We build bin-picking cells that lift pierced steel discs out of deep bins and lay them on a fixture. We need a small six-axis articulated robot arm, complete with a magnetic pick-up tool, to stand upright in each cell.

1. Volume: 2,000 a year. Aim for €6,500 in parts and assembly, without the control cabinet.
2. Payload: 7 kg including the tool, with the flange pointing down. With the tool held level, a part of 2.5 kg.
3. Reach: 652 mm from the shoulder axis to the wrist centre. Repeatability ±0.05 mm at the flange.
4. Travel: waist ±150°, with a hard stop so that cables can't wind up; shoulder ±100°; elbow -100° to +150°; forearm roll ±170°; wrist bend ±100°; flange ±300°.
5. Speed: 200°/s at waist, shoulder and elbow, 250°/s at forearm roll and wrist bend, 400°/s at the flange.
6. Width: it works between racks and dips into bins. Body no wider than 300 mm, forearm no wider than 150 mm, tool and its cable excepted.
7. Mass: 60 kg at most, with tool and everything that bolts to the cell. The cell frame has four M10 threads on a 510 x 380 mm rectangle.
8. Tool face: ISO 9409-1-31.5-4-M5. The tool must come off by hand, without spanners.
9. Services at the forearm: four 4 mm air lines and one twelve-core signal line. Nothing may hang outside between base and forearm.
10. The tool must take up 15 mm of height error, press on the part with no more than 70 N, and report whether a part is there.
11. Supply: 200 V, 1.8 kW, from our cabinet. Every axis must hold its place when power fails, and the arm must know its position after a shutdown.
12. Indoors, IP40.

The designer's answer:

**1. What the numbers ask of each joint**

Stretched out, the payload alone puts 7 × 9.81 × 0.652 = 45 N m on the shoulder (J2). With the arm's own weight I estimate 105 to 125 N m there and 45 to 62 N m at the elbow (J3). With the tool level, the wrist bend (J5) carries the part, 2.5 × 9.81 × 0.376 = 9.2 N m, and a 2 kg tool whose mass centre lies about 250 mm out, 4.9 N m. That makes 14 to 15 N m.

Repeatability chooses the gearing. One arc minute of backlash at the waist is 0.2 mm at 752 mm, the flange's full reach, so planetary gears lose. All six joints take strain wave gears.

**2. Keeping the body under 300 mm: motors beside the joints**

A motor in line with the J2 gear is the simplest drive. It would end 76 + 33.5 + 152 = 261.5 mm from the arm's middle plane, and the limit is 150. So J1 to J5 each take a 5M toothed belt, 1:1, from a motor that lies beside the joint. The turret is then 256 mm wide over its covers.

The belt also lets me place weight. The 1.67 kg J3 motor sits 195 mm down the upper arm, about 121 mm from J2 and not at the elbow's 310.

**3. Forked joints, with belts on one side and cables on the other**

A one-sided joint needs fewer parts, but belt and harness would share one side. In a fork, the near cheek holds gear and belt, and the far cheek a ball bearing on a hollow hub through which the harness enters the next link. The hub bores are 52, 42 and 32 mm.

At J2 and J3 the far bearing floats against a wave washer, so only the gear's crossed rollers locate the joint along its axis. At J5 two thin ball bearings, 50 x 65 and 40 x 52, are preloaded by facing the hub.

**4. A 70 mm elbow offset for a straight cable run**

The J4 motor lies inside the elbow housing, across the J3 axis. Its side ends 50 mm from that axis. With J4 set off by 70 mm, the harness passes the motor and runs straight into J4's hollow gear. J4, J5 and J6 meet in one point, which keeps the controller's sums simple.

**5. A forearm that fits the bin**

The hollow size 20 unit used at J3 and J4 won't fit at J5. Even with the wrist body cut to 27 mm either side of centre, its shaft would end at 74.5 mm, with the limit at 75 and no cover yet. I take a flat component set, 60 x 12.5, and make its housing. That housing is also the trunnion for the wrist's near bearing, and the pulley is a bell over the gear's cap. The forearm is 131 mm wide.

J6's motor with brake and encoder is 88 mm long and sits in the wrist body. That puts the flange 100 mm from the wrist centre.

In both wrist gears the flexible cup turns flush with the fixed ring, and at J5 the wave generator does too. They would rub on a flat cap at J5 and on a flat mount floor at J6, so both are cut back by 0.5 mm there.

**6. Torque and speed, axis by axis**

Continuous torque is the lesser of the gear's rating and motor × ratio × 0.65, except at J4, where gear friction decides.

| Axis | Motor | Ratio | Rated / peak, N m | Speed |
|---|---|---|---|---|
| J1 | 400 W | 100 | 67 / 157 | 262°/s |
| J2 | 600 W | 120 | 87 / 217 | 240°/s |
| J3 | 400 W | 100 | 52 / 107 | 300°/s |
| J4 | 200 W | 100 | 34 / 62 | 300°/s |
| J5 | 100 W | 100 | 16 / 37 | 300°/s |
| J6 | 50 W | 80 | 7.8 / 23 | 480°/s |

- J2's motor gives 1.91 × 120 × 0.65 = 149 N m for good, and its gear allows a mean of 140.
- J3's figures are 82 and 64 N m.
- J4's sealed gear may take 0.3 N m just to turn, so its motor leaves (0.64 - 0.3) × 100 = 34 N m.
- The fastest motor is J6's: 480 × 80 / 6 = 6,400 rpm, of 6,500.
- Every motor has a brake. J2's holds 1.9 × 120 = 228 N m.

Screw joints pass torque by friction. At J6 an emergency stop of 47 N m asks 47 / (6 × 0.0085) = 920 N of each M3 screw. At a friction of 0.15 that needs 6.1 kN of preload, too much for an M3. Diamond-coated shims, at 0.5, need 1.8 kN. J2, J3 and J5 have them too.

**7. Castings, because the price won't carry billet**

The base alone would need a 279 x 216 x 180 block, 29 kg of aluminium. Pressure die casting is cheap, but its steel cores can't leave rooms that are wider than their mouths. So the six links are A356 gravity die castings with sand cores: walls mostly about 5 to 6 mm, 2° of draft, 2 mm of stock on machined faces.

- **Covers:** moulded ABS, 2.5 to 3 mm. Feet at the screws limit the squeeze of the 1 mm silicone gaskets to 0.2 mm.
- **Hubs, pulleys, sleeves:** turned aluminium, 7075 for the hubs.
- **Motor plates:** laser-cut steel with a milled bore, slotted to tighten the belt.
- **Sharing:** J1 and J2 use the same gear size, pulley and motor plate, which also serves the price.
- **Mounting plate:** 20 mm aluminium, 13 kg. In steel it would weigh 38 kg and break the mass limit.

**8. The harness and the waist's stop**

Signal, air, motor and earth lines rise through a PTFE-lined sleeve in J1's hollow gear, bore 25.5 mm, and cross J4 in a second one, bore 17.5. A clip in each large link and a bush at the end of each sleeve confine the twist to the length between them. J6's two lines take up J5's swing as a flat spiral under the forearm's far cover.

A rib cast on the turret meets a padded steel tooth at about ±170.7°, just past the controller's ±170°. The tooth's block is sunk 7 mm into the base top, so its screws aren't sheared.

**9. A tool that gives way**

A 400 N holding magnet hangs on a sprung plunger with 20 mm of stroke. The spring gives 22 to 48 N. An optical sensor looks past the magnet, 52 mm from its axis and 9 mm outside its rim. At 71 mm it would miss every disc less than about 142 mm across. The head stands beside the flange, which leaves the two clamp knobs in reach. The price is a 131 mm lever about J6.

**Building it**

1. Dowel the base top to the base. Fit J1's gear, stop and motor rails, then from below pulley, belt and motor.
2. Set the turret on J1. Drive its screws through the empty motor barrel, then bond in the sleeve.
3. Thread the harness up the sleeve and fix its earth leads, then close bottom and connector panel and bolt the base to its plate.
4. Lower the upper arm between the cheeks. Push in shim and gear from the near side, then hub and bearing from the far side. Repeat at the elbow.
5. Fit J4's gear from the front and its motor from behind. Screw on the forearm through the window in its side.
6. Hang the wrist between gear housing and hub, build in the J5 gear, then fit J6.
7. Clip and plug the harness, set the zeros with pins, and close the covers.

**Service:** belts lie under covers. The brakes sit on the motors, so the arm can fall once J2's or J3's belt is off: first hang it from a hoist by M8 eyes in the elbow housing. Two must come with each arm, but aren't in the parts list yet. While the work lasts, they take the place of the blanking screw nearer the forearm in each side of the housing. Hung by the rear threads, the forearm could still drop once J3's belt is off. For J4's and J5's belts, first take off the tool and let the wrist hang. At J1 and J4 the harness runs through the belt, so it must be unplugged and drawn back before that belt can be changed. The encoder cells come out with the connector panel and are changed one at a time.

**Check against the brief**

1. Cost: not costed. Castings, moulded covers and shared J1/J2 parts serve it. Suppliers' quotes must show it, and that 2,000 sets a year can be had.
2. Payload: not yet shown with the flange down. With the tool level it stays open until the new magnet (point 11) is chosen. Stretched out, J2 exceeds its gear's full-life rating of 87 N m and J3 may exceed its 52. J2, at up to 125 of 140, stays under its allowed mean, but J3, at up to 62 of 64, isn't sure to: a part 131 mm beyond the wrist centre can add 5 × 9.81 × 0.131 = 6.4 N m. Both loads must be worked out from the model's masses, and J3 may need a larger gear. J5 with the tool level is tight, at up to 15 of its rated 16. Constant work at full stretch will shorten gear life, which must be worked out for the buyer's cycle.
3. Reach: met, 652 mm. Repeatability: to be tested.
4. Travel: J1 ±170°, J2 -115° to +120°, J3 -115° to +170°, J4 ±190°, J5 ±120°: met by the bare arm. With the tool on, J5 misses ±100° at some angles of J6: when the tool's head points back at the forearm, its feed plug comes within a few millimetres of it, and the plug's cable has no room to bend. An angled plug must take its place, and its clearance be worked out. J6 turns ±360° with a bare flange, but is missed with this tool on, because its cable loop can't follow. Does the buyer need ±300° with the tool on? Then a coiled cable must take the loop's place, with stretch enough to wrap round J6's nose either way, and be tried over the travel of J5 and J6. Only J1 has a hard stop. Whether rib and tooth survive a hit at full speed must be worked out.
5. Speed: met by motor speed; under load, to be tested.
6. Width: met, 256 and 131 mm.
7. Mass: met on estimate, 50 kg. Cell bolts: met, four 11 mm holes at 510 x 380 mm.
8. Tool face: met, four M5 threads on a 31.5 mm circle. Hand change: met, two knobs and a hand-screwed plug.
9. Services: met, four 4 mm air unions and a twelve-pole connector, all fed inside the arm.
10. Height error: met, 20 mm. Force: met, 48 N of spring and 7 N of magnet and plunger. Part sensing: to be tested. The sensor misses discs less than about 105 mm across, and the smallest disc it reports must be tested. Does the buyer have smaller ones, or holes that can lie under the beam? Then the new magnet needs a part sensor of its own.
11. Holding: met, by brakes. Position memory: by battery-backed encoders, but the model's battery board still lacks its cells and their holders, which must be added. The magnet has no such backup and drops its part when power fails. It must give way to a permanent-electro magnet, which holds without current and lets go only when fed, with a driver to match. Its weight and height must be worked out, as J5 has only 1 N m to spare. Motors, brakes and tool add up to 1,750 + 48 + 36 = 1,834 W before losses, over the limit if all run at once. The controller must cap it; input power is then to be tested.
12. IP40: to be tested.

Still open: gear and motor sizes must be held against the suppliers' drawings before ordering.

**No release while the magnet can drop a disc**

The model that follows still has the electromagnet, its driver, the straight feed plug and J6's cable loop. Magnet, driver, plug, the missing cells, holders and lifting eyes, and the open sums above hold up its release. So does J6's coiled cable, unless the buyer can do without ±300° with the tool on.

design.py (build123d, millimetres) builds the pieces and their assembly, and ends with product, the parts list, where each made piece names the folder of its shop programs. Its other words: bodies: what moves as one, the first standing still; joins: how the copies of a body hold; joints: a tree, each at 0 in the pose drawn; stops: copies that meet at the end of a range; couples: gears, screws, belts and cables; springs: their two ends; cables: drawn only; order: each copy with the way it comes from, and how far; show: about six seconds of the product at work; stands: false if it is held, hung or bolted down; mounted: what a wall, door or bench holds; carries: the load of its use; yearly: how many are made in a year; spec: the ratings, loads, sizes and flows of such a product; drives: what moves each axis; tools: tool points with their payload; unit: two parts of one bought reducer or screw; tolerances: datums, sizes and fits that matter, by piece. Part 1 of 5:

FILE: design.py
"""Small six-axis articulated arm, 7 kg, 652 mm reach, with a magnet pick-up tool."""

import cmath
import math
from bisect import bisect
from functools import cache
from itertools import accumulate, combinations
from types import SimpleNamespace as Sizes

from build123d import *


# ---- Skeleton. A link's x runs along the chain, its y forward and its z along the joint axis, toward the belt side.
SHOULDER_HEIGHT, UPPER_ARM, ELBOW_OFFSET, FOREARM, FLANGE_FACE = 447, 310, 70, 335, 100  # the flange lies far enough out for a stock braked servo behind it
POSE = {"J1": 73, "J2": 13, "J3": 110, "J4": 0, "J5": 57, "J6": -10}  # from the arm standing straight up
# The controller sets the limits; just past them J1 meets its stop.
RANGE = {"J1": (-170, 170), "J2": (-115, 120), "J3": (-115, 170), "J4": (-190, 190), "J5": (-120, 120), "J6": (-360, 360)}

# ---- Shop standards
DRAFT, WALL, FILLET, LEAD, PLAY, STOCK = 2, 5.5, 3, 0.5, 0.04, 2  # degrees; cast wall and inside corner; lead-in chamfer; off each spigot; on machined faces
PITCH = {3: 0.5, 4: 0.7, 5: 0.8, 6: 1, 8: 1.25, 10: 1.5, 12: 1.75}
TAP_DRILL = {3: 2.5, 4: 3.3, 5: 4.2, 6: 5, 8: 6.8, 10: 8.5, 12: 10.2}
CLEAR = {3: 3.4, 4: 4.5, 5: 5.5, 6: 6.6, 8: 9, 10: 11}
HEAD = {3: 5.5, 4: 7, 5: 8.5, 6: 10, 8: 13, 10: 16}
COUNTERBORE = {3: 6, 4: 8, 5: 10, 6: 11, 8: 15}
NUT = {5: (8, 4.7), 12: (18, 10.8)}  # ISO 4032: across flats, height
CORE_DRAFT, EDGE_BREAK = 0.7, 0.3  # degrees on moulded bosses and recesses; off cut edges, by chamfer mill or by tumbling
WASHER = {3: (3.2, 7, 0.5), 4: (4.3, 9, 0.8), 5: (5.3, 10, 1), 10: (10.5, 20, 2)}
GASKET, GASKET_FITTED, GASKET_WEB, PRESS, HUB_PLAY = 1, 0.8, 3.2, 0.02, 0.3  # a support hub finds its bearing before its screws are tightened
FLIP, Z_TO_X, Z_TO_Y = Rot(180, 0, 0), Rot(0, 90, 0), Rot(-90, 0, 0)
ALONG_X = Plane.YZ.location  # its x, y, z are a piece's y, z, x


def ring(circle, count, start=0):
    """Spots evenly spaced on a bolt circle."""
    return [(circle / 2 * math.cos(a := math.radians(start + 360 * k / count)), circle / 2 * math.sin(a)) for k in range(count)]


def grid(xs, ys):
    return [(x, y) for x in xs for y in ys]


def moved(place, spots):
    return [tuple((place * Pos(*spot)).position)[:2] for spot in spots]


def varied(sizes, **changes):
    return Sizes(**vars(sizes) | changes)


def p_clip(d):
    eye = max(d / 2 + 7, 11.5)
    return Sizes(d=d, high=d / 2 + 2.3, eye=eye, end=eye + 6, band=12, wide=14.4, lip=0.8, legs=1.6)


# ---- Bought drive parts. Reducers: z = 0 under the flange, output up, input shaft down; each is ordered with its output standing proud as a spigot.
PILOT, SHIM, INPUT_THREAD = 3, 0.15, 4.5  # an output's spigot goes this deep into its link; friction shim
UNIT_25 = Sizes(od=115, flange=9, circle=102, count=12, phase=0, m=4, body=90, depth=27.5, face=21, proud=4, floor=2, end=33.5, stub=1, collar=5.6, bore=29, shaft=35, out=76, out_circle=57, out_count=12, out_m=4, hub=42, hub_circle=35.5, grams=(1428, 420, 200))
UNIT_20 = Sizes(od=95, flange=8, circle=84, count=12, phase=0, m=3, body=74, depth=25.5, face=19, proud=4, floor=2, end=31.5, stub=1, collar=5.6, bore=21, shaft=26, out=62, out_circle=44, out_count=8, out_m=4, hub=34, hub_circle=27.5, grams=(938, 276, 120))
# Bare component sets for the wrist, which has its own housings and bearings: z = 0 on the circular spline's input side. The flat set has the sizes of a CSD-17-2A.
FLAT_17 = Sizes(od=60, width=5, circle=54, count=8, teeth_d=43.2, cup=7.5, boss=27, boss_t=2, bore=11, boss_screws=ring(19.5, 8), boss_m=4, plug_bore=15, plug_screws=ring(21, 4),
                name="strain wave reducer, flat component set 17 without bearings, 60 x 12.5, 100 to 1, 16 N m rated, 37 N m peak")
CUP_14 = Sizes(od=50, width=6, circle=44, count=6, teeth_d=35.6, cup=18.5, boss=23, boss_t=3, bore=11, boss_screws=ring(17, 6), boss_m=3, hub=14.6, hub_length=4, name="strain wave reducer, cup component set 14 with keyed 8 mm hub, 80 to 1, 7.8 N m")
TURN_GAP = Sizes(over=2.4, deep=0.5)  # cap and mount are cut back where a set's cup turns flush with its spline: beyond the teeth, depth
# J5's gear housing is a trunnion for the wrist's near bearing, and its cap and the wrist carry the input shaft. spline, roof, top, outer_at and web are heights from the wrist centre
J5_GEAR = Sizes(od=76, flange=3, circle=70, count=6, phase=30, m=3, body=64, face=13, end=6, bearing=(50, 65, 7), shoulder=54, bore=46, spline=45, pad=30, relief=61)
J5_CAP = Sizes(t=3, room=28, crown=31, roof=51, boss=24, lip=17, top=55.5)
J5_SHAFT = Sizes(outer=(10, 19, 5), outer_at=49.3, inner=(5, 11, 5), sunk=3, neck=6.5, flange=(27, 2), collar=12, seat=8, flat=3.5, web=(56, 61), press=0.01)
J5_BOSS = J5_GEAR.spline - FLAT_17.width - FLAT_17.cup
J5_PAD = J5_BOSS - SHIM
# Servo motors: z = 0 on the mounting face, shaft up, socket toward +x. Shafts are keyed and ordered to length.
FRAME_60 = dict(square=60, corner=80, circle=70, holes=4, m=5, spigot=50, spigot_h=3, shaft=14, key=5, rotor=30, encoder=22, encoder_d=56)
FRAME_40 = dict(square=40, corner=54, circle=46, holes=2, m=4, spigot=30, spigot_h=2.5, shaft=8, key=3, rotor=18, encoder=16, encoder_d=38)
MOTOR_FLANGE, MOTOR_SOCKET, ENCODER_SOCKET, COLLAR = 6, (10, 16, 14), 5, 0.5  # the shaft's collar stands this far out of the spigot
SERVO_600 = Sizes(**FRAME_60, stator=96, brake=34, shaft_length=22, grams=(1200, 400, 450, 90), name="AC servo motor 600 W 200 V, 1.91 N m, 6000 rpm, with 24 V brake 1.9 N m and 17-bit absolute encoder")
SERVO_400 = Sizes(**FRAME_60, stator=70, brake=34, shaft_length=22, grams=(880, 280, 420, 90), name="AC servo motor 400 W 200 V, 1.27 N m, 6000 rpm, with 24 V brake 1.3 N m and 17-bit absolute encoder")
SERVO_200 = Sizes(**FRAME_60, stator=52, brake=34, shaft_length=22, grams=(580, 180, 360, 90), name="AC servo motor 200 W 200 V, 0.64 N m, 6000 rpm, with 24 V brake 0.64 N m and 17-bit absolute encoder")
SERVO_100 = Sizes(**FRAME_40, stator=55, brake=32, shaft_length=19, grams=(310, 80, 200, 50), name="AC servo motor 100 W 200 V, 0.32 N m, 6000 rpm, with 24 V brake 0.32 N m and 17-bit absolute encoder")
SERVO_50 = Sizes(**FRAME_40, stator=40, brake=32, shaft_length=12.5, grams=(220, 60, 200, 50), name="AC servo motor 50 W 200 V, 0.16 N m, 6500 rpm, with shaft seal, 24 V brake 0.32 N m and 17-bit absolute encoder")
# HTD 5M belt stages, 1 to 1
BELT_PITCH, BELT_WIDTH, PITCH_LINE, BELT_BACK = 5, 9, 0.57, 1.2
TOOTH, GROOVE = Sizes(r=1.49, height=2.06), Sizes(r=1.6, depth=2.2, flare=8, tip=0.5)  # ISO 13050 H5M
PULLEY_WIDTH, PULLEY_FLANGE = 12, Sizes(t=1, over=4.5)
PULLEY = Sizes(recess=3, web=6, top=10, plane=4.5, flange=1.5, screw="ISO4762 M3x10")  # from the input shaft's end; plane: the belt's middle
LOW_PULLEY = Sizes(recess=5, web=4, top=5.5, plane=0, flange=0, screw="ISO7380 M3x8")
WRIST_PULLEY = Sizes(top=11, plane=5, gap=0.6)  # a bell over the gear's cap
PLATE_60 = Sizes(motor=SERVO_400, t=6, m=4, half=(30, 47), slots=grid((-22, 6), (-40, 40)), slide=4, sunk=0, screw=16, skew=0)
PLATE_40 = Sizes(motor=SERVO_100, t=5, m=3, half=(21, 35), slots=grid((-12, 12), (-29, 29)), slide=3, sunk=2, screw=12, skew=0)
NARROW_PLATE_60 = varied(PLATE_60, half=(30, 42), slots=grid((-12, 12), (-36, 36)), slide=3)
SKEW_PLATE_60 = varied(PLATE_60, half=(35, 47), slots=grid((-27, -7), (-39, 39)), slide=3, skew=-34)  # turned against its belt, so that the motor lies flat behind the wall that the elbow folds back to
# belt: from the motor's face. At J1 and J4 each pulley has one flange, so that the motor's pulley slides into a belt that already lies on the other.
STAGE = {"J1": Sizes(unit=UNIT_25, motor=SERVO_400, plate=PLATE_60, pulley=PULLEY, teeth=34, centres=60, belt=14, flanges=(-1,)),
         "J2": Sizes(unit=UNIT_25, motor=SERVO_600, plate=PLATE_60, pulley=PULLEY, teeth=34, centres=145, belt=14, flanges=(-1, 1)),
         "J3": Sizes(unit=UNIT_20, motor=varied(SERVO_400, shaft_length=30), plate=SKEW_PLATE_60, pulley=LOW_PULLEY, teeth=34, centres=195, belt=24, flanges=(-1, 1)),
         "J4": Sizes(unit=UNIT_20, motor=SERVO_200, plate=NARROW_PLATE_60, pulley=PULLEY, teeth=28, centres=50, belt=16, flanges=(-1,)),
         "J5": Sizes(unit=J5_GEAR, motor=SERVO_100, plate=PLATE_40, pulley=WRIST_PULLEY, teeth=26, centres=125, belt=13, flanges=(-1, 1))}
RAIL = Sizes(size=(40, 12), h=30, at=grid((-8,), (-40, 40)), screws=grid((-5, 5), (0,)), grip=12, threads=grid((-14, 14), (0,)), thread=11)  # two carry the J1 motor plate and lead its heat to the base top


def fork(unit, half, gap, bearing, hub_m, hub_t, hub_circle, way=0, web=0, shim=0, spring=0):
    """A forked joint: the inner link is 2 x half wide, with the reducer in the near cheek and a ball bearing on a hub in the far one."""
    face = half - PILOT
    return Sizes(unit=unit, half=half, cheek=half + gap, face=face, seat=face + unit.face, floor=face + unit.face - unit.flange, web=web, heads=face - web, way=way, shim=shim,
                 bearing=bearing, pilot=bearing[1] + 2, shoulder=bearing[1] - 6, hub_m=hub_m, hub_t=hub_t, hub_circle=hub_circle, spring=spring)


SHOULDER = fork(UNIT_25, 58, 2, (60, 78, 10), 4, 5, 91, 40, 8.5, SHIM, spring=1)
ELBOW_JOINT = fork(UNIT_20, 64.5, 2, (50, 65, 7), 4, 5, 78, 34, 8.5, SHIM, spring=1)
WRIST_JOINT = fork(J5_GEAR, 34, 1.5, (40, 52, 7), 3, 3, 63)  # the hub's flange is faced to the measured gap, so that it preloads both ball bearings by 0.03

# ---- Base: z = 0 on its mounting face, connectors toward +x
MOUNT = Sizes(x=(-260, 300), y=(-230, 200), t=20, corner=10, bolts=grid((-235, 275), (-205, 175)))
FOOT = Sizes(front=-108, half=108, t=16, corner=14, bolts=grid((-85, 85), (-85, 85)), dowels=[(-85, 62), (140, -92)], dowel=8, dowel_depth=10)
BASE_R, BASE_H, BASE_RIM, BASE_MOUTH = 102, 180, 14, 168
BOX = Sizes(rear=168, half=79, waist=66, top=143, blend=16, cove=10, window=(122, 102), middle=77, screws=grid((-70, 70), (28, 77, 126)))
BOTTOM = Sizes(x=(-68, 106), half=55, lap=12, recess=5, t=1.5, screws=[(-74, 0), *grid((-25, 55), (-61, 61)), (112, 0)])
TOP_T, TOP_SPIGOT, TOP_PLAY, TOP_SCREWS = 12, 4, 0.2, ring(180, 12, 15)
TOP_DOWEL = Sizes(d=6, length=16, depth=10, spots=ring(186, 2, 90))  # clock the base top to the base
EARTH_RIB = Sizes(x=(119, 132), top=40, z=35, pitch=16, leads=("turret", "upper arm", "elbow", "forearm", "supply", "panel"))  # cast behind the panel, with a screw for each earth lead
CELL_EARTH = [(130, 94)]  # on the foot, for the cell's bonding lead
WAIST_RING = Sizes(od=149, bore=118, h=16, screws=ring(133, 4, 75), grip=9)
# J1's stop: a rib on the turret's neck meets a rubber pad on either side of a steel tooth.
STOP = Sizes(angle=30, x=(79, 101), wide=31, foot=10, sunk=7, grip=5, tooth=92, half=7, h=18, pad=2)  # heights from the base top
DOG = Sizes(half=6, h=13, tip=100, knee=-4, root=12, r=76.5, top=(74, 52), edge=4)  # heights from the turret's foot
PANEL = Sizes(size=(154, 118), t=6, power=(-33, 101), signal=(-33, 51), user=(12, 101), air=grid((39, 54), (97, 113)), board=(21, 57), post=10, earth=(-56, 76), inner=(-2, -10))
POWER_PLUG = Sizes(flange=(44, 44), screw=18, body=(30, 30), shell=(46, 42), length=80)
ROUND_PLUG = Sizes(flange=(34, 34), screw=13, body=26, shell=36, length=98)
BOARD = Sizes(size=(76, 54), t=1.6, corner=2, holes=grid((-34, 34), (-20, 20)), hole=3.2, header=(-33, -5), rows=(9.2, -9.2), pegs=((23.25, -6), (-23.25, 6)))
J1_SEAT = BASE_H + TOP_T

# ---- Bean-shaped cheeks and covers: lobe radius, radii of the flanks (hollow if positive), angle from the joint to the motor
TURRET_BEAN = Sizes(r=66, length=STAGE["J2"].centres, flanks=(140, 140), place=Rot(0, 0, 166), seat=100, cover=28, edge=13, crown=0, wall=3, m=3, inset=4.5, grip=18)
ARM_BEAN = Sizes(r=62, length=185, flanks=(-520, 300), place=Pos(UPPER_ARM, 0) * Rot(0, 0, 192), seat=88, cover=36, edge=15, crown=330, wall=3, m=4, inset=5.5, grip=18)
J3_DRIVE = Pos(UPPER_ARM, 0) * Rot(0, 0, 189)  # from J3 to its motor
LEDGE = 12

# ---- Turret: origin on J2. Rows: x, rear, front, half width, fullness
J1_FACE = J1_SEAT + UNIT_25.face - SHOULDER_HEIGHT
TURRET_FOOT, TURRET_FOOT_R, TURRET_WEB = J1_FACE - PILOT, 78, 8.5
SADDLE = Sizes(play=2.5, ridge=12, barrel=(68, 70), blend=50, root=8)  # its two slopes lie this close to the column at the ends of J2; barrel: angle and radius at which it runs out
SLIT = Sizes(at=34, size=(10, 76), recess=(14, 80), sunk=2.5)  # up the front slope; the core's print, closed by a grommet
DOG_PLACE = Pos(TURRET_FOOT, 0) * ALONG_X * Rot(0, 0, STOP.angle)
NECK = [(TURRET_FOOT - STOCK - 3, -74, 74, 74, 2), (-222, -76, 78, 78, 2), (-200, -74, 84, 85, 2.3), (-170, -68, 80, 87, 2.6), (-135, -58, 65, 77, 2.8), (-100, -50, 50, 62, 3), (-68, -47, 42, 52, 3)]

# ---- Upper arm: origin on J2
DRUM_R = 62
COLUMN = Sizes(slope=14, top=185, edge=8)  # its front leaves the drum on a tangent
SCOOP = Sizes(r=60, tip=53, slope=20)
ARM_GAP = Sizes(floor=170, brow=21, flat=125, bulge=38, wall=5, root=4)  # flat: from J3

# ---- Elbow housing: origin on J3
ELBOW = Sizes(front=112, split=-62, rear=-95, top=-121, belly=-18.5, lobe=56, chamfer=15, blend=9, wall=5, cover_wall=3, grip=8, j4_seat=101, j4_wall=9, j4_tie=68, screws=grid((-111, 16), (-41, 41)), plugs=[(78, -30), (-44, -76)])
EYE = Sizes(m=8, seat=24, sunk=1, thread=17, boss=30)  # for DIN 580 lifting eyes
J4_LEDGE = Sizes(x=55, t=10, y=(-42, 1), z=31, cut=(-40, -5), cut_z=34, cutter=20)  # two carry the J4 motor plate and take its heat

# ---- Forearm: origin on J5
FORE = Sizes(rear=ELBOW.front + 1 - FOREARM, root=52, knee=(-98, 55), r=45, seat=44, cover=21.5, edge=13, wall=2.5, cast_wall=5, m=3, grip=10, floor_wall=7.5, web=8.5, way=32, clip_thread=9, ports=-189, port_face=52, port_pitch=16)
DISH = Sizes(floor=-56, flank=41.5, ramp=(-104, 57), slope=22, nose=30, shoulder=25, root=16)  # between the cheeks; flank: from J5, beside the wrist at the ends of its range
FORE_SCREWS = [*grid((-212,), (-47.5, 47.5)), *grid((FORE.knee[0],), (-49.5, 49.5)), *grid((-14,), (-41.5, 41.5)), (41, 0)]
SIDE_WEB = Sizes(t=5, window=(-192, -100), half=26, corner=12, end=-50)  # closes the box behind each cover
J4_FACE = ELBOW.j4_seat + UNIT_20.face - FOREARM
AIR_PORTS, USER_PORT = [k * FORE.port_pitch for k in (-1, 0, 1, 2)], -2 * FORE.port_pitch
CONNECTOR, FEED_PLUG, ANGLED = 17, 46, Sizes(height=14, length=24)
UNION, M12 = Sizes(m=8, pitch=0.75, seat=12.5, inner=20, thread=17), Sizes(m=12, pitch=1, seat=17, inner=20, thread=8, plug=10)  # bulkhead air union; IEC 61076-2-101 connector

# ---- Wrist: heights along J6 from the wrist centre
WRIST = Sizes(r=44, lobe=(10, 40), front=50, block=68, edge=6, wall=5, pocket=(43, 45), tail=(41, -42), seat=56, seat_end=36, motor=47, spline=54, mount=58, collar=61, corners=grid((-26, 26), (-26, 26)))
SOCKET_ROOM = Sizes(power=(-13, 13, 0, 31), power_end=18, encoder=(-37.5, -14, 0, 25.5), encoder_half=7, cutter=10, window=(-12, 14, 4, 20.5))  # beside the J6 motor, and the way from there to the J5 hub
NOSE = Sizes(upper=(68, 14), lower=(54, 15), step=83, turned=(80, 61), spigot=54, rear=75, front=96, bearing=(25, 41, 8), rollers=32.7, roller=3, bearing_at=80.5, lip=36, seal=(40, 47, 4), screws=ring(64, 4, 30), retainer_screws=ring(47.5, 6), retainer_t=3, cord=1, seal_chamfer=1.4)  # upper, lower: across flats, and off each corner
FLANGE = Sizes(d=40, recess=20, recess_depth=4, circle=31.5, m=5, thread=6.5, pin=5, back=90.3)  # ISO 9409-1-31.5-4-M5
CUP_END = WRIST.spline + CUP_14.width + CUP_14.cup

# ---- Pick-up tool: z = 0 on the flange face and pointing away from it, x toward the stem. The head's pieces stand on the tool arm: their y is the tool's z.
TOOL_TURN = Rot(0, 0, -45)
ADAPTER = Sizes(side=[(10, -23), (27, -6), (27, 24), (23, 28)], back=28, z=(-3, 4), recess=FLANGE.d + 0.1, pin=FLANGE.pin - PRESS, screws=grid((-18, 18), (0.5,)), thread=9)  # the recess leaves the dowel room to find its hole
KNOB = Sizes(d=25, h=12, edge=4, flutes=12, stud=9, spots=ring(FLANGE.circle, 2))  # two clamp the tool to the flange
TOOL_ARM = Sizes(t=10, outline=[(-23, -3.5, 2), (25, -3.5, 2), (25, 22, 8), (38, 38, 8), (64, 38, 3), (64, 22, 3), (112, 22, 3), (112, 10, 3), (148, 10, 3), (148, 62, 3), (112, 62, 6), (104, 82, 3), (44, 78, 3), (44, 60, 6),
                                (31, 53, 8), (8, 22, 10), (-23, 9, 3)])
STEM = Sizes(x=130, y=12, d=32, seat=28, seat_at=118, shoulder=135, end=230, screw_at=182, m=8, thread=15, bore=20, floor=136, vent=3)
ROD = Sizes(m=12, length=90, thread=18)  # sets the stem's height; a nut locks each end
# The magnet floats on a sprung plunger
PLUNGER = Sizes(top=175, end=250, stroke=20, slot=4.2, slot_depth=3.5)
SPRING = Sizes(wire=1.4, outer=17, coils=8, free=56, fitted=PLUNGER.top - STEM.floor)  # 22 N, and 48 N at the end of the stroke
MAGNET = Sizes(d=86, h=12, boss=50, boss_h=14)
POST = Sizes(x=(100, 148), y=(24, 64), t=30, corner=3, screws=grid((108, 141), (48,)), thread=12)
AMPLIFIER = Sizes(x=(98, 141), y=(29, 56), t=12, screws=grid((105, 134), (34,)), strip=(100, 145, 21), terminals=grid((104, 115, 126), (25,)), port=46, gland=(10, 14), thread=7.5)
JUNCTION = Sizes(outline=[(112, 24), (156, 24), (156, 8), (142, -6), (112, -6)], t=30, screws=grid((118, 141), (17,)), front=(130, 5), top=125, side=16)
RELAY = Sizes(outline=[(58, 60), (97, 60), (97, 20), (109, 20), (109, 14), (58, 14)], t=34, screws=grid((90,), (33, 51)), ports=grid((70,), (26, 45)), can=(96, 22), can_size=(24, 20), feed=(71, 14), dial=(37, 17), bezel=9, shaft=(6, 10))
CLAMP = Sizes(half=24, deep=17, slit=4, corner=2, z=(119, STEM.shoulder), screws=19, thread=8)
BRACKET = Sizes(t=6, outline=[(154, 119, 3), (154, 135, 3), (118, 139, 10), (69, 133, 4), (69, 88, 4), (80, 86, 10), (113, 97, 4), (113, 119, 4)])
SENSOR = Sizes(x=78, top=86, waist=108, end=142, half=(12, 16, 5), t=20, screws=[(80, 102), (98, 124)], ear=5, glands=(-6.5, 6.5), gland=(9, 12))

# ---- Harness fittings. A P-clip holds the bundle in each link, and a bush at the far end of each sleeve, so that only the length between them twists.
# The bundle is 17.3 thick in the base, 16 in the turret, 14.4 in the upper arm and 13.2 in the elbow; each clip and bush closes on a turn of 0.5 cloth tape round it.
CLIP_BOSS, EARTH_BOSS = 13, 10
# J6's two lines are tied to a post on the wrist, and wind and unwind under the far cover as a flat spiral of 1.5 turns, 320 long from tie to clip. Both ends are plugged.
LOOP = Sizes(inner=19, outer=30, start=215, end=810, x=(5.3, 2), z=(-59.3, -56))  # the power line, then the encoder line
LEAD_POST = Sizes(plan=(-10, 10, -5, 4), z=(-26.5, -48), foot=4, screws=grid((-5.5, 5.5), (-0.5,)), tie=-43, groove=0.6)
TIE = Sizes(wide=3.6, t=1, head=(6, 4.5, 5))
CLIP_RUN = {"turret": Rot(0, 0, 170) * Pos(0, 0, -91), "upper arm": Pos(UPPER_ARM, 0) * Rot(0, 0, 191) * Pos(0, 0, -85)}
CLIP_SEAT = {**{body: run * Pos(72, 0) * FLIP * Rot(0, 0, 90) for body, run in CLIP_RUN.items()}, "base": Pos(-35, 0, BOTTOM.recess) * Rot(0, 0, 90),
             "elbow": Pos(-36, -42, -37) * Rot(0, -90, 0) * Rot(0, 0, 180), "forearm": Pos(-54, LOOP.outer, -FORE.seat) * FLIP * Rot(0, 0, 90)}
CLIP = {"base": p_clip(18), "turret": p_clip(16), "upper arm": p_clip(15), "elbow": p_clip(14), "forearm": p_clip(6)}
EARTH_SEAT = {**{body: CLIP_SEAT[body] * Pos(-20, 0) * Rot(0, 0, -90) for body in CLIP_RUN},
              "elbow": Pos(-36, -108, -20) * Rot(0, -90, 0) * Rot(0, 0, 90), "forearm": Pos(-120, -37, -FORE.seat) * FLIP * Rot(0, 0, 180)}
LUG = Sizes(t=1, length=14, high=2.4)
BUSH = {"J1": Sizes(od=32, bore=17.5, length=6), "J4": Sizes(od=24, bore=13.5, length=6)}
# The harness ends on the forearm's far web in slim plugs, which pass every sleeve and belt. Power and encoder shells differ in size, J5's and J6's in their key.
POWER_SHELL, ENCODER_SHELL = Sizes(block=(14, 12, 10), plug=9.5, length=14, rating="6 poles, 250 V 3 A"), Sizes(block=(14, 9, 10), plug=7.5, length=14, rating="8 poles, 50 V 1 A")
LEAD_PLUGS = {"J5 power": varied(POWER_SHELL, key=0, at=(-199, -7), turn=-90), "J5 encoder": varied(ENCODER_SHELL, key=0, at=(-211.5, -7), turn=-90),
              "J6 power": varied(POWER_SHELL, key=90, at=(-90, 36), turn=180), "J6 encoder": varied(ENCODER_SHELL, key=90, at=(-90, 24.5), turn=180)}

# ---- Zeros. With the joint at 0, a 3 mm pin drops through an ear behind the turret into the base top (J1), through the far cheek into the upper arm (J2) or the elbow (J3),
# and through a setting plate on the flange into the nose (J6); at J4 a setting plate's two pins enter elbow and forearm side by side. Two 5 mm pins screwed into BLANKED meet with J5 at -25.3.
ZERO = Sizes(d=3, depth=5, j1=82, ear=(6, 12, 7), j2=ring(108, 1), j3=moved(ARM_BEAN.place, ring(108, 1, 40)), j4=(6, 25), j6=ring(61, 1, 270))  # ear: past the hole, height, half width
ZERO_J1, ZERO_J3 = {"base": [(ZERO.j1, 0)], "turret": [(-ZERO.j1, 0)]}, moved(Pos(-UPPER_ARM, 0), ZERO.j3)
ZERO_J4 = {"elbow": Pos(ELBOW.front - ZERO.j4[0], ELBOW.belly, ZERO.j4[1]) * Z_TO_Y, "forearm": Pos(FORE.rear + ZERO.j4[0] / 2 + 0.5, FORE.root, ZERO.j4[1]) * Z_TO_Y}

AT_BASE = Pos(0, 0, MOUNT.t)
AT_TURRET = AT_BASE * Rot(0, 0, 180 + POSE["J1"]) * Plane((0, 0, SHOULDER_HEIGHT), x_dir=(0, 0, 1), z_dir=(0, 1, 0)).location
AT_ARM = AT_TURRET * Rot(0, 0, POSE["J2"])
AT_ELBOW = AT_ARM * Pos(UPPER_ARM, 0) * Rot(0, 0, POSE["J3"])
AT_FORE = AT_ELBOW * Pos(FOREARM, -ELBOW_OFFSET) * Rot(POSE["J4"], 0, 0)
AT_WRIST = AT_FORE * Rot(0, 0, POSE["J5"])
AT_NOSE = AT_WRIST * Z_TO_X
AT_FLANGE = AT_NOSE * Rot(0, 0, POSE["J6"])
AT_TOOL = AT_FLANGE * Pos(0, 0, FLANGE_FACE)
AT_PANEL = AT_BASE * Pos(BOX.rear, 0) * ALONG_X
FORKS = {"J2": (SHOULDER, AT_TURRET * TURRET_BEAN.place, AT_ARM), "J3": (ELBOW_JOINT, AT_ARM * J3_DRIVE, AT_ELBOW), "J5": (WRIST_JOINT, AT_FORE * Rot(0, 0, 180), AT_WRIST)}
AT_UNIT = {"J1": AT_BASE * Pos(0, 0, J1_SEAT), "J4": AT_ELBOW * Pos(ELBOW.j4_seat, -ELBOW_OFFSET) * ALONG_X, **{j: outer * Pos(0, 0, f.seat) * FLIP for j, (f, outer, _) in FORKS.items()}}
AT_OUTPUT = {"J1": AT_TURRET * Pos(J1_FACE - UNIT_25.face, 0) * ALONG_X, "J4": AT_FORE * Pos(J4_FACE - UNIT_20.face, 0) * ALONG_X, **{j: inner * Pos(0, 0, f.seat) * FLIP for j, (f, _, inner) in FORKS.items()}}
AT_J5, UNITS = FORKS["J5"][1], [j for j in STAGE if j != "J5"]
AT_FLAT = {body: frame * Pos(0, 0, J5_GEAR.spline) * FLIP for body, frame in (("forearm", AT_J5), ("wrist", AT_WRIST))}
AT_PULLEY = {j: AT_UNIT[j] * Pos(0, 0, -s.unit.end) * FLIP for j, s in STAGE.items()}
AT_BELT = {j: AT_PULLEY[j] * Pos(0, 0, s.pulley.plane) for j, s in STAGE.items()}
AT_MOTOR = {j: AT_BELT[j] * Pos(s.centres, 0) * (Location() if j in FORKS else FLIP) * Pos(0, 0, -s.belt) * Rot(0, 0, s.plate.skew) for j, s in STAGE.items()}
J6_MOTOR_TURN = Rot(0, 0, 90)
AT_MOTOR["J6"] = AT_NOSE * Pos(0, 0, WRIST.motor) * J6_MOTOR_TURN
AT_STOP = AT_BASE * Pos(0, 0, J1_SEAT) * Rot(0, 0, STOP.angle)
AT_BOARD = AT_PANEL * Pos(*PANEL.board, -PANEL.post) * FLIP
AT_PORTS = AT_FORE * Pos(FORE.ports, -FORE.port_face) * Rot(90, 0, 0)  # its y is the forearm's z
AT_ADAPTER = AT_TOOL * TOOL_TURN
AT_STEM, SIDE = AT_ADAPTER * Pos(STEM.x, STEM.y), Rot(90, 0, 0)
AT_HEAD, AT_BRACKET = (AT_ADAPTER * Pos(0, y) * SIDE for y in (ADAPTER.back, STEM.y + CLAMP.deep))
AT_AMPLIFIER = AT_HEAD * Pos(0, 0, POST.t)
AT_ELBOW_RIM = AT_ELBOW * Pos(ELBOW.split, 0) * ALONG_X
BLANKED = {"turret": TURRET_BEAN.place * Pos(TURRET_BEAN.length, 0) * Rot(0, 0, -143) * Pos(63, 0, -36) * Z_TO_X,  # M5 threads closed by set screws; the turret's takes a user's cable clamp
            "forearm": Pos(-45, -23, -43) * FLIP, "wrist": Rot(0, 0, -122) * Pos(WRIST.r, 0) * Z_TO_X}
LINK = {"base": AT_BASE, "turret": AT_TURRET, "upper arm": AT_ARM, "elbow": AT_ELBOW, "forearm": AT_FORE, "wrist": AT_WRIST, "flange": AT_ADAPTER, "magnet": AT_STEM}
AT_CLIP = {body: LINK[body] * seat for body, seat in CLIP_SEAT.items()}
AT_LUG = {"base": AT_PANEL * Pos(*PANEL.earth) * FLIP, **{body: LINK[body] * seat for body, seat in EARTH_SEAT.items()}}
RIB_SCREWS = [((k - (len(EARTH_RIB.leads) - 1) / 2) * EARTH_RIB.pitch, EARTH_RIB.z) for k in range(len(EARTH_RIB.leads))]
AT_RIB = {lead: AT_BASE * ALONG_X * Pos(*spot, EARTH_RIB.x[1]) * Rot(0, 0, 90) for lead, spot in zip(EARTH_RIB.leads, RIB_SCREWS)}
AT_RAILS = [AT_MOTOR["J1"] * Pos(*spot, PLATE_60.t) for spot in RAIL.at]
AT_LEAD_PLUGS = {name: AT_FORE * Pos(*c.at, -FORE.seat) * FLIP * Rot(0, 0, c.turn) for name, c in LEAD_PLUGS.items()}
BOTH_SIDES = (Location(), FLIP)
AT_COVERS = {"Turret": [FORKS["J2"][1] * side * Pos(0, 0, TURRET_BEAN.seat) for side in BOTH_SIDES], "Arm": [AT_ARM * ARM_BEAN.place * side * Pos(0, 0, ARM_BEAN.seat) for side in BOTH_SIDES],
             "Forearm": [AT_FORE * side * Pos(0, 0, FORE.seat) for side in BOTH_SIDES]}
AT_HUB = {j: outer * Pos(0, 0, -f.floor) for j, (f, outer, _) in FORKS.items()}
AT_BEARING = {j: inner * Pos(0, 0, -f.half) for j, (f, _, inner) in FORKS.items()}
AT_J5_BEARINGS = {"gear": AT_WRIST * Pos(0, 0, WRIST_JOINT.half - J5_GEAR.bearing[2]), "cap": AT_J5 * Pos(0, 0, J5_SHAFT.outer_at), "pilot": AT_WRIST * Pos(0, 0, J5_PAD - J5_SHAFT.sunk)}


# ---- Features
def bore(d, start, end, spots=((0, 0),), on=Location(), lead=0, mode=Mode.SUBTRACT):
    """Round holes along the z of `on`, with a lead-in chamfer at the start."""
    way = math.copysign(1, end - start)
    tools = [Solid.make_cylinder(d / 2, abs(end - start), Plane((x, y, start), z_dir=(0, 0, way))) for x, y in spots]
    if lead:
        tools += [Solid.make_cone(d / 2 + 2 * lead, d / 2, 2 * lead, Plane((x, y, start - way * lead), z_dir=(0, 0, way))) for x, y in spots]
    add([tool.moved(on) for tool in tools], mode=mode)


def boss(d, start, end, spots=((0, 0),), on=Location()):
    bore(d, start, end, spots, on, mode=Mode.ADD)


def tapped(m, start, end, spots=((0, 0),), on=Location(), run_out=3):
    """Blind threads, drilled run_out pitches deeper."""
    bore(TAP_DRILL[m], start, end + math.copysign(run_out * PITCH[m], end - start), spots, on)
    bore(m, start, end, spots, on)


def prism(face, start, end, on=Location()):
    return Solid.extrude(face.face().moved(Pos(0, 0, start)), (0, 0, end - start)).moved(on)


def outline(corners):
    """A face through (x, y) or (x, y, corner radius)."""
    with BuildSketch() as sketch:
        Polygon(*[c[:2] for c in corners], align=None)
        for x, y, r in (c for c in corners if len(c) > 2):
            fillet(sketch.vertices().sort_by_distance((x, y, 0))[0], r)
    face = sketch.face()
    return face if face.normal_at().Z > 0 else -face


def pad(x0, x1, y0, y1, r=0):
    return outline([(x, y, r)[:3 if r else 2] for x, y in ((x0, y0), (x1, y0), (x1, y1), (x0, y1))])


def centred(size, r=0, at=(0, 0)):
    return pad(at[0] - size[0] / 2, at[0] + size[0] / 2, at[1] - size[1] / 2, at[1] + size[1] / 2, r)


def between(x0, x1):
    return prism(centred((400, 400)), x0, x1, ALONG_X)


def oblong(size):
    """A slot along y."""
    with BuildSketch() as sketch:
        SlotOverall(size[1], size[0], rotation=90)
    return sketch.face()


def lean(depth):
    return depth * math.tan(math.radians(DRAFT))


def drafted(face, half, on=Location()):
    """A prism that narrows both ways from the parting at z = 0."""
    with BuildPart() as block:
        extrude(face, amount=half, dir=(0, 0, 1), taper=DRAFT)
        mirror(about=Plane.XY)
    return block.solid().moved(on)


def disc(d, at=(0, 0)):
    return Face(Wire.make_circle(d / 2)).moved(Pos(*at))


def flared(face, start, end, on=Location(), narrowing=1):
    """A mould's prism, which narrows (1) or widens (-1) from its start."""
    with BuildPart() as block:
        extrude(face.moved(Pos(0, 0, start)), amount=abs(end - start), dir=(0, 0, math.copysign(1, end - start)), taper=narrowing * CORE_DRAFT)
    return block.solid().moved(on)


def turned(profile):
    """A solid of revolution about z through (radius, z)."""
    with BuildPart() as piece:
        with BuildSketch(Plane.XZ):
            Polygon(*profile, align=None)
        revolve(axis=Axis.Z)
    return piece.part


def steps(outside, inside=(), chamfers=None):
    """A lathe profile from (diameter, from, to) steps in rising z; every outward corner is chamfered, those named by their own size."""
    corners = [(d / 2, z) for d, *span in outside for z in span] + ([(d / 2, z) for d, *span in inside for z in span][::-1] or [(0, outside[-1][2]), (0, outside[0][1])])
    profile = []
    for a, b, c in zip([corners[-1], *corners], corners, [*corners[1:], corners[0]]):
        back, on = Vector(a) - Vector(b), Vector(c) - Vector(b)
        size = (chamfers or {}).get(b) or min(LEAD, round(0.3 * min(back.length, on.length), 1))
        outward = b[0] and size >= 0.3 and back.cross(on).Z < 0
        profile += [tuple(Vector(b) + way.normalized() * size)[:2] for way in (back, on)] if outward else [b]
    return profile


def section(x, y0, y1, half, n):
    """A rounded outline across x, drafted from z = 0. n: 2 is an ellipse, 6 nearly square."""
    y, wide, edges = (y0 + y1) / 2, (y1 - y0) / 2, []
    for high in (half, -half):
        slope = 1.6 * lean(half)
        turns = [k * math.pi / 400 for k in range(401)]
        rise = [abs(math.sin(t)) ** (2 / n) if 0 < k < 400 else 0 for k, t in enumerate(turns)]
        fine = [Vector(x, y + (wide - slope * r) * math.copysign(abs(math.cos(t)) ** (2 / n), math.cos(t)), high * r) for t, r in zip(turns, rise)]
        run = [0, *accumulate((b - a).length for a, b in zip(fine, fine[1:]))]
        spots = [(bisect(run, s := run[-1] * k / 12) - 1, s) for k in range(1, 12)]
        points = [fine[0], *(fine[i] + (fine[i + 1] - fine[i]) * ((s - run[i]) / (run[i + 1] - run[i])) for i, s in spots), fine[-1]]
        ways = [Vector(0, -slope, way * high).normalized() * (run[-1] / 12) for way in (1, -1)]
        edges.append(Edge.make_spline(points, ways, parameters=list(range(13)), scale=False))
    return Wire(edges)


def lofted(rows, wall=0):
    """A smooth body along x through rows (x, rear, front, half width, fullness), or the room inside its wall."""
    return Solid.make_loft([section(x, y0 + wall, y1 - wall, half - wall, n) for x, y0, y1, half, n in rows])


def bean(b, inset=0):
    """Two lobes, at the origin and at x = length, joined by tangent arcs."""
    r, middle, flanks = b.r - inset, b.length / 2, []
    for side, flank in zip((1, -1), b.flanks):
        centre = Vector(middle, side * math.copysign(math.sqrt((b.r + flank) ** 2 - middle ** 2), flank))
        touch = centre * (r / (b.r + flank))
        flanks.append((touch, centre - Vector(0, side * (flank + inset)), Vector(b.length - touch.X, touch.Y)))
    left, right = flanks
    arcs = [right, (right[2], (b.length + r, 0), left[2]), left[::-1], (left[0], (-r, 0), right[0])]
    return Face(Wire([Edge.make_three_point_arc(*arc) for arc in arcs]))


def bean_screws(b):
    r = b.r - b.inset
    return [(-r, 0), *grid((0, b.length), (-r, r)), (b.length + r, 0)]


def tangent(point, r, side):
    """Where a line from the point touches the circle r about the origin."""
    angle = math.atan2(point[1], point[0]) + side * math.acos(r / math.hypot(*point))
    return r * math.cos(angle), r * math.sin(angle)


def line(angle, distance, about=(0, 0)):
    """A straight line, by the angle of its normal and its distance from a point."""
    return angle, distance + Vector(about).dot(Vector(1, 0).rotate(Axis.Z, angle))


def meet(one, other):
    (a, p), (b, q) = ((math.radians(angle), distance) for angle, distance in (one, other))
    return (p * math.sin(b) - q * math.sin(a)) / math.sin(b - a), (q * math.cos(a) - p * math.cos(b)) / math.sin(b - a)


def bounded(*sides):
    """A face between straight lines; each is given with the radius of the corner that follows it."""
    return outline([(*meet(this, following), r)[:3 if r else 2] for (this, r), (following, _) in zip(sides, [*sides[1:], sides[0]])])


def grown(face, by):
    if not by:
        return face
    larger = Face(face.outer_wire().offset_2d(by, kind=Kind.INTERSECTION))
    return larger if larger.normal_at().Z > 0 else -larger


def rounded_block(face, half, edge):
    """Drafted both ways, with the edges of its two flat sides rounded."""
    block = drafted(face, half)
    return block.fillet(edge, block.edges().group_by(Axis.Z)[0] + block.edges().group_by(Axis.Z)[-1])


def symmetric(side, x=0):
    """A face from its right side, in rising y, mirrored about x."""
    return outline([*[(x + a, *rest) for a, *rest in side], *[(x - a, *rest) for a, *rest in side[::-1]]])


def octagon(size, corner):
    half = size / 2
    return symmetric([(half - corner, -half), (half, corner - half), (half, half - corner), (half - corner, half)])


def creases(body):
    """The edges at which faces meet at an angle."""
    normals = {edge: [face.normal_at(edge.center()) for face in body.faces() if edge in face.edges()] for edge in body.edges()}
    return ShapeList(edge for edge, (a, b) in normals.items() if a.dot(b) < 0.9)


def fork_gap(face, half, r=4):
    """The room between two cheeks, rounded at their roots."""
    gap = prism(face, -half, half)
    return gap.fillet(r, [e for e in gap.edges() if abs(abs(e.center().Z) - half) < 0.01])


def cheek_room(face, f, seat, past):
    """The pockets behind both covers."""
    pockets = [prism(face, side * (f.floor + STOCK), side * (seat + past)) for side in (1, -1)]
    return [pocket.fillet(FILLET, pocket.faces().sort_by(lambda floor: abs(floor.center().Z))[0].edges()) for pocket in pockets]


def plate_place(stage):
    return Pos(stage.centres, 0) * Rot(0, 0, stage.plate.skew)


def leave_ledges(stage, seat, past, on):
    """Keeps two ledges for a motor plate out of a core."""
    plate = stage.plate
    for side in (1, -1):
        near = plate.motor.square / 2 + 3
        add(prism(pad(plate.slots[0][0] - 8, plate.slots[-1][0] + 8, side * near, side * (near + 50), 4), seat - LEDGE, seat + past + 1, on * plate_place(stage)), mode=Mode.SUBTRACT)


def plate_screws(stage):
    return moved(plate_place(stage), stage.plate.slots)


def flange_screws(unit):
    return ring(unit.circle, unit.count, unit.phase)


def pocket_d(f):
    return f.unit.od + 1


def machine_cheeks(f, stage, seat, on):
    """Reducer seat and motor threads in the near cheek, hub seat in the far one."""
    for side, d, m, spots in ((1, f.unit.body, f.unit.m, flange_screws(f.unit)), (-1, f.pilot, f.hub_m, ring(f.hub_circle, 6, 30))):
        bore(pocket_d(f), side * (seat + 1), side * f.floor, on=on)
        bore(d, side * f.floor, side * (f.cheek - 1), on=on, lead=LEAD)
        bore(m, side * f.floor, side * (f.cheek - 1), spots, on)
    bore(stage.plate.m, seat, seat - LEDGE - 1, plate_screws(stage), on)


def spot_d(unit):
    return unit.out_circle + HEAD[unit.out_m] + 2


def output_seat(unit, start, face, heads, way, on=Location(), shim=0, sleeve=False):
    """Room for the reducer's housing, pilot and bolt ring for its output, and the cable way."""
    inward = math.copysign(1, face - start)
    mouth = face - inward * PILOT
    if mouth != start:
        bore(unit.body + 2, start, mouth, on=on)
    bore(unit.out, mouth, face + inward * shim, on=on, lead=LEAD)
    bore(CLEAR[unit.out_m], face, heads + inward, ring(unit.out_circle, unit.out_count), on)
    if way:
        bore(way, face, heads + 4 * inward, on=on, lead=LEAD * sleeve)
        bore(spot_d(unit), heads, heads + 4 * inward, on=on)


def housing_pad(f):
    """Cast stock on the ring that faces the reducer's housing, so that the running gap and the pilot's depth are both machined."""
    r = f.unit.body / 2 + 0.8
    return Solid.make_cone(r, r - 0.2, STOCK + 1, Plane.XY.offset(f.half - 1))


def machine_hub(f):
    """The ring under the reducer's housing and the seat of its output on the near side, the bearing seat on the far side."""
    output_seat(f.unit, f.half + STOCK, f.face, f.heads, f.way, shim=f.shim)
    bore(f.bearing[1], -f.half, -f.half + f.bearing[2] + f.spring, lead=LEAD)
    bore(f.shoulder, -f.half, -f.half + f.bearing[2] + 7)


def harness_threads(body):
    """The seats of a link's clip and earth terminal: place, boss, thread."""
    return (CLIP_SEAT[body] * Pos(CLIP[body].eye, 0), CLIP_BOSS, 5), (EARTH_SEAT[body], EARTH_BOSS, 4)


def leave_harness_bosses(body, depth=25):
    for seat, d, _ in harness_threads(body):
        bore(d, STOCK, -depth, on=seat)


def machine_harness_bosses(body):
    for seat, d, m in harness_threads(body):
        bore(d + 3, 0, STOCK + 1, on=seat)
        tapped(m, 0, -2 * m, on=seat)


def leave_hub_bosses(f, past):
    """Keeps the metal round a hub's seats out of a core."""
    bore(f.unit.out + 10, f.heads - STOCK, f.half + 1)
    bore(f.unit.body + 10, f.face - WALL, f.half + 1)
    bore(f.bearing[1] + 14, -f.half + f.bearing[2] + 6, -f.half - 1)
    boss(f.shoulder - 2 * STOCK, 0, -f.half - past)


# ---- Base
def box_plan(wall=0, rear=BOX.rear):
    """The connector box from above, waisted for the two rear bolts and blended into the column."""
    side = [(40, BOX.waist - wall), (98 + wall / 2, BOX.waist - wall, 12 + wall), (111 + wall / 2, BOX.half - wall, 12 - wall), (rear + 20, BOX.half - wall)]
    with BuildSketch() as plan:
        add(outline([*[(x, -y, *r) for x, y, *r in side], *side[::-1]]))
        if not wall:
            Circle(BASE_R)
            fillet(plan.vertices().filter_by_position(Axis.X, 50, 90), BOX.blend)
    return plan.face()


def base_box(wall=0, rear=BOX.rear):
    roof = drafted(pad(30, rear + lean(BOX.half) * (rear > BOX.rear), -40, BOX.top - wall + lean(BOX.half)), BASE_R + 5, Rot(90, 0, 0))
    with BuildPart() as box:
        add(prism(box_plan(wall, rear), FOOT.t - 4, BOX.top + 5))
        add(roof, mode=Mode.INTERSECT)
    return box.part


def roof_cove():
    """The blend from the box's roof up into the column."""
    r, low = BOX.cove, BOX.top
    with BuildPart() as cove:
        boss(2 * (BASE_R + r), low - 1, low + r)
        add(Solid.make_torus(BASE_R + r, r, Plane.XY.offset(low + r)), mode=Mode.SUBTRACT)
        add(prism(box_plan(), low - 1, low + r), mode=Mode.INTERSECT)
    return cove.part


def foot_outline():
    return outline([(FOOT.front, -FOOT.half + 40), (FOOT.front + lean(40) * 1.5, -FOOT.half, FOOT.corner), (BOX.rear + 20, -FOOT.half), (BOX.rear + 20, FOOT.half),
                    (FOOT.front + lean(40) * 1.5, FOOT.half, FOOT.corner), (FOOT.front, FOOT.half - 40), (FOOT.front - lean(68) * 1.1, 0)])


def foot_block(under):
    with BuildPart() as block:
        add(prism(foot_outline(), -under - 5, FOOT.t + 5))
        add(drafted(pad(FOOT.front - 20, BOX.rear + STOCK + lean(FOOT.half), -under - lean(FOOT.half), FOOT.t + lean(FOOT.half)), FOOT.half + 5, Rot(90, 0, 0)), mode=Mode.INTERSECT)
    return block.part


@cache
def base_skin():
    """Outside as cast, parted on y = 0, with stock on the foot, the top and the rear."""
    with BuildPart() as skin:
        add(foot_block(STOCK))
        with BuildPart():
            add(turned([(0, 5), (BASE_R, 5), (BASE_R, BASE_H + 10), (0, BASE_H + 10)]))
            add(drafted(pad(-2 * BASE_R, 2 * BASE_R, 0, BASE_H + STOCK + lean(BASE_R)), BASE_R + 5, Rot(90, 0, 0)), mode=Mode.INTERSECT)
        add(base_box(rear=BOX.rear + STOCK))
        add(roof_cove())
    return skin.part


def bottom_opening(grow=0):
    return pad(BOTTOM.x[0] - grow, BOTTOM.x[1] + grow, -BOTTOM.half - grow, BOTTOM.half + grow, 14 + grow / 2)


def dowel_slot(d, dowels):
    """Points at the round dowel hole, so that the dowels' distance is free."""
    hole, slot = map(Vector, dowels)
    return SlotCenterToCenter(2, d + PLAY, rotation=math.degrees(math.atan2(slot.Y - hole.Y, slot.X - hole.X)), mode=Mode.PRIVATE).face().moved(Pos(slot))


DOWEL_SLOT, TOP_SLOT = dowel_slot(FOOT.dowel, FOOT.dowels), dowel_slot(TOP_DOWEL.d, TOP_DOWEL.spots)


@cache
def base_room(past=8):
    inner = BASE_R - WALL
    with BuildPart() as room:
        add(turned([(0, FOOT.t - 2), (inner - 4, FOOT.t - 2), (inner, FOOT.t + 2), (inner, BASE_H - BASE_RIM - 4), (inner - 4, BASE_H - BASE_RIM), (BASE_MOUTH / 2 - STOCK, BASE_H - BASE_RIM), (BASE_MOUTH / 2 - STOCK, BASE_H + past), (0, BASE_H + past)]))
        with BuildPart() as box:
            add(base_box(WALL))
            add(prism(pad(0, BOX.rear - BASE_RIM, -BOX.half, BOX.half), FOOT.t - 2, BOX.top), mode=Mode.INTERSECT)
            fillet(creases(box.part).filter_by_position(Axis.X, 45, BOX.rear), FILLET)
        add(prism(centred(BOX.window, 6, (0, BOX.middle)), BOX.rear - 2 * BASE_RIM, BOX.rear + past, ALONG_X))
        add(prism(bottom_opening(), -past, FOOT.t))
        half = len(EARTH_RIB.leads) * EARTH_RIB.pitch / 2
        add(prism(pad(EARTH_RIB.x[0], EARTH_RIB.x[1] + STOCK, -half, half, FILLET), 0, EARTH_RIB.top), mode=Mode.SUBTRACT)
        fillet(room.edges().filter_by(lambda e: abs(e.center().Z - FOOT.t + 2) < 0.01 and EARTH_RIB.x[0] - 1 < e.center().X < EARTH_RIB.x[1] + STOCK + 1 and abs(e.center().Y) < half + 1), FILLET)
    return room.part


def make_base():
    with BuildPart() as base:
        add(base_skin())
        add(base_room(), mode=Mode.SUBTRACT)
        add(prism(pad(-2 * BASE_R, BOX.rear, -2 * BASE_R, 2 * BASE_R), 0, BASE_H), mode=Mode.INTERSECT)
        bore(BASE_MOUTH, BASE_H, BASE_H - BASE_RIM - 1, lead=LEAD)
        bore(5, BASE_H, BASE_H - BASE_RIM - 1, TOP_SCREWS)
        bore(CLEAR[10], -1, FOOT.t + 5, FOOT.bolts)
        bore(24, FOOT.t - 1, FOOT.t + 5, FOOT.bolts)
        bore(FOOT.dowel + PLAY, 0, FOOT.dowel_depth, FOOT.dowels[:1])
        add(prism(DOWEL_SLOT, 0, FOOT.dowel_depth), mode=Mode.SUBTRACT)
        add(prism(bottom_opening(BOTTOM.lap), 0, BOTTOM.recess), mode=Mode.SUBTRACT)
        bore(4, BOTTOM.recess, FOOT.t - 1, BOTTOM.screws)
        tapped(4, BOX.rear, BOX.rear - 9, BOX.screws, ALONG_X)
        bore(TOP_DOWEL.d - PRESS, BASE_H, BASE_H - TOP_DOWEL.depth, TOP_DOWEL.spots)
        bore(EARTH_BOSS + 3, EARTH_RIB.x[1], EARTH_RIB.x[1] + STOCK + 1, RIB_SCREWS, ALONG_X)
        tapped(4, EARTH_RIB.x[1], EARTH_RIB.x[1] - 8, RIB_SCREWS, ALONG_X)
        bore(CLIP_BOSS + 3, FOOT.t - 1, FOOT.t + 5, CELL_EARTH)
        tapped(5, FOOT.t - 1, FOOT.t - 11, CELL_EARTH)
    return base.part


# ---- Turret
SADDLE_REAR, SADDLE_FRONT = line(270 + RANGE["J2"][0], DRUM_R + SADDLE.play), line(90 - COLUMN.slope + RANGE["J2"][1], DRUM_R + SADDLE.play)
SLIT_PLACE = Rot(0, 0, SADDLE_FRONT[0]) * Pos(SADDLE_FRONT[1], -SLIT.at) * Rot(0, 0, 180) * ALONG_X


def turret_gap(grow=0):
    """Between the cheeks: a ridge close under the arm's drum, whose front slope runs out into the motor barrel."""
    run_out = line(*SADDLE.barrel, moved(TURRET_BEAN.place, [(TURRET_BEAN.length, 0)])[0])
    face = bounded((SADDLE_REAR, SADDLE.ridge), (SADDLE_FRONT, SADDLE.blend), (run_out, 0), (line(180, 190), 0), (line(90, 170), 0), (line(0, 120), 0), (line(270, 120), 0))
    return fork_gap(grown(face, grow), SHOULDER.cheek + grow, SADDLE.root + grow)


def dog_plan():
    with BuildSketch() as plan:
        Circle(DOG.r)
        add(pad(0, DOG.tip + DOG.root, -DOG.half, DOG.half))
        fillet(plan.vertices().filter_by_position(Axis.X, DOG.r - DOG.root, DOG.r), DOG.root)
    return plan.face()

def dog_rib():
    """Grows out of the neck, and hangs down over the waist ring."""
    d, (top_r, top) = DOG, DOG.top
    side = outline([(d.r - 8, 0), (d.r, 0), (d.r, -d.h), (d.tip, -d.h), (d.tip, d.knee, 14), (top_r, top), (d.r - 8, top)])
    with BuildPart() as rib:
        add(prism(dog_plan(), -d.h, top))
        add(prism(side, -d.half - d.root, d.half + d.root, SIDE), mode=Mode.INTERSECT)
        fillet(rib.edges().filter_by(lambda e: abs(abs(e.center().Y) - d.half) < 0.01 and e.center().X > d.r + d.root + 1 and e.center().Z > 1 - d.h), d.edge)
    return rib.part.moved(DOG_PLACE)


@cache
def turret_skin():
    b = TURRET_BEAN
    with BuildPart() as skin:
        add(lofted(NECK))
        past, high, half = ZERO.ear
        add(drafted(pad(NECK[0][0], TURRET_FOOT + high, -ZERO.j1 - past, 0), half))
        add(drafted(pad(TURRET_FOOT - STOCK - lean(TURRET_FOOT_R), 0, -150, 150), b.seat), mode=Mode.INTERSECT)
        add(drafted(bean(b, -lean(b.seat)), b.seat + STOCK, b.place))
    return skin.part


@cache
def turret_room(past=8):
    b = TURRET_BEAN
    with BuildPart() as room:
        add(lofted(NECK, WALL + 0.5))
        add(prism(pad(J1_FACE + TURRET_WEB + STOCK, NECK[-1][0] - 2 * WALL, -150, 150), -b.seat, b.seat), mode=Mode.INTERSECT)
        add(rounded_block(bean(b, WALL - lean(b.seat)), SHOULDER.cheek + 1, FILLET).moved(b.place))
        add(turret_gap(WALL), mode=Mode.SUBTRACT)
        for side in (1, -1):
            boss(2 * (b.r - WALL) - 1, side * SHOULDER.cheek, side * b.seat, [(b.length, 0)], b.place)
        add([pocket.moved(b.place) for pocket in cheek_room(bean(b, WALL), SHOULDER, b.seat, past)])
        for side in (1, -1):
            bore(2 * b.inset + 1, side * (b.seat - 16), side * (b.seat + past + 1), bean_screws(b), b.place)
        leave_ledges(STAGE["J2"], b.seat, past, b.place)
        leave_harness_bosses("turret")
        add([prism(oblong(SLIT.size), -WALL - 2, 0, SLIT_PLACE), prism(oblong(SLIT.recess), -SLIT.sunk, past / 2, SLIT_PLACE)])
        boss(SHOULDER.pilot - 2 * STOCK, SHOULDER.cheek - past, b.seat)
        boss(SHOULDER.pilot - 2 * STOCK, past - SHOULDER.cheek, -b.seat)
    return room.part


def make_turret():
    b = TURRET_BEAN
    with BuildPart() as turret:
        add(turret_skin())
        add(prism(pad(TURRET_FOOT, 200, -200, 200), -b.seat, b.seat), mode=Mode.INTERSECT)
        add(dog_rib())
        add(turret_gap(), mode=Mode.SUBTRACT)
        add(turret_room(), mode=Mode.SUBTRACT)
        machine_cheeks(SHOULDER, STAGE["J2"], b.seat, b.place)
        for side in (1, -1):
            tapped(b.m, side * b.seat, side * (b.seat - 10), bean_screws(b), b.place)
        tapped(4, TURRET_FOOT, TURRET_FOOT + 8, WAIST_RING.screws, ALONG_X)
        output_seat(UNIT_25, TURRET_FOOT, J1_FACE, J1_FACE + TURRET_WEB, SHOULDER.way, ALONG_X, sleeve=True)
        bore(ZERO.d, TURRET_FOOT, TURRET_FOOT + ZERO.ear[1] + 1, ZERO_J1["turret"], ALONG_X)
        bore(ZERO.d, -SHOULDER.floor, -SHOULDER.half, ZERO.j2)
        machine_harness_bosses("turret")
        bore(5, 2, -10, on=BLANKED["turret"])
    return turret.part


# ---- Upper arm
COLUMN_FRONT = line(90 - COLUMN.slope, DRUM_R)


def column_side(inset=0):
    """The drum, and the column that leaves it on two tangents."""
    r, top = DRUM_R - inset, line(0, COLUMN.top)
    front = ring(2 * r, 1, COLUMN_FRONT[0])[0]
    with BuildSketch() as side:
        with BuildLine():
            Polyline((0, -r), (COLUMN.top, -r), meet(top, line(COLUMN_FRONT[0], r)), front)
            ThreePointArc(front, (-r, 0), (0, -r))
        make_face()
    return side.face()
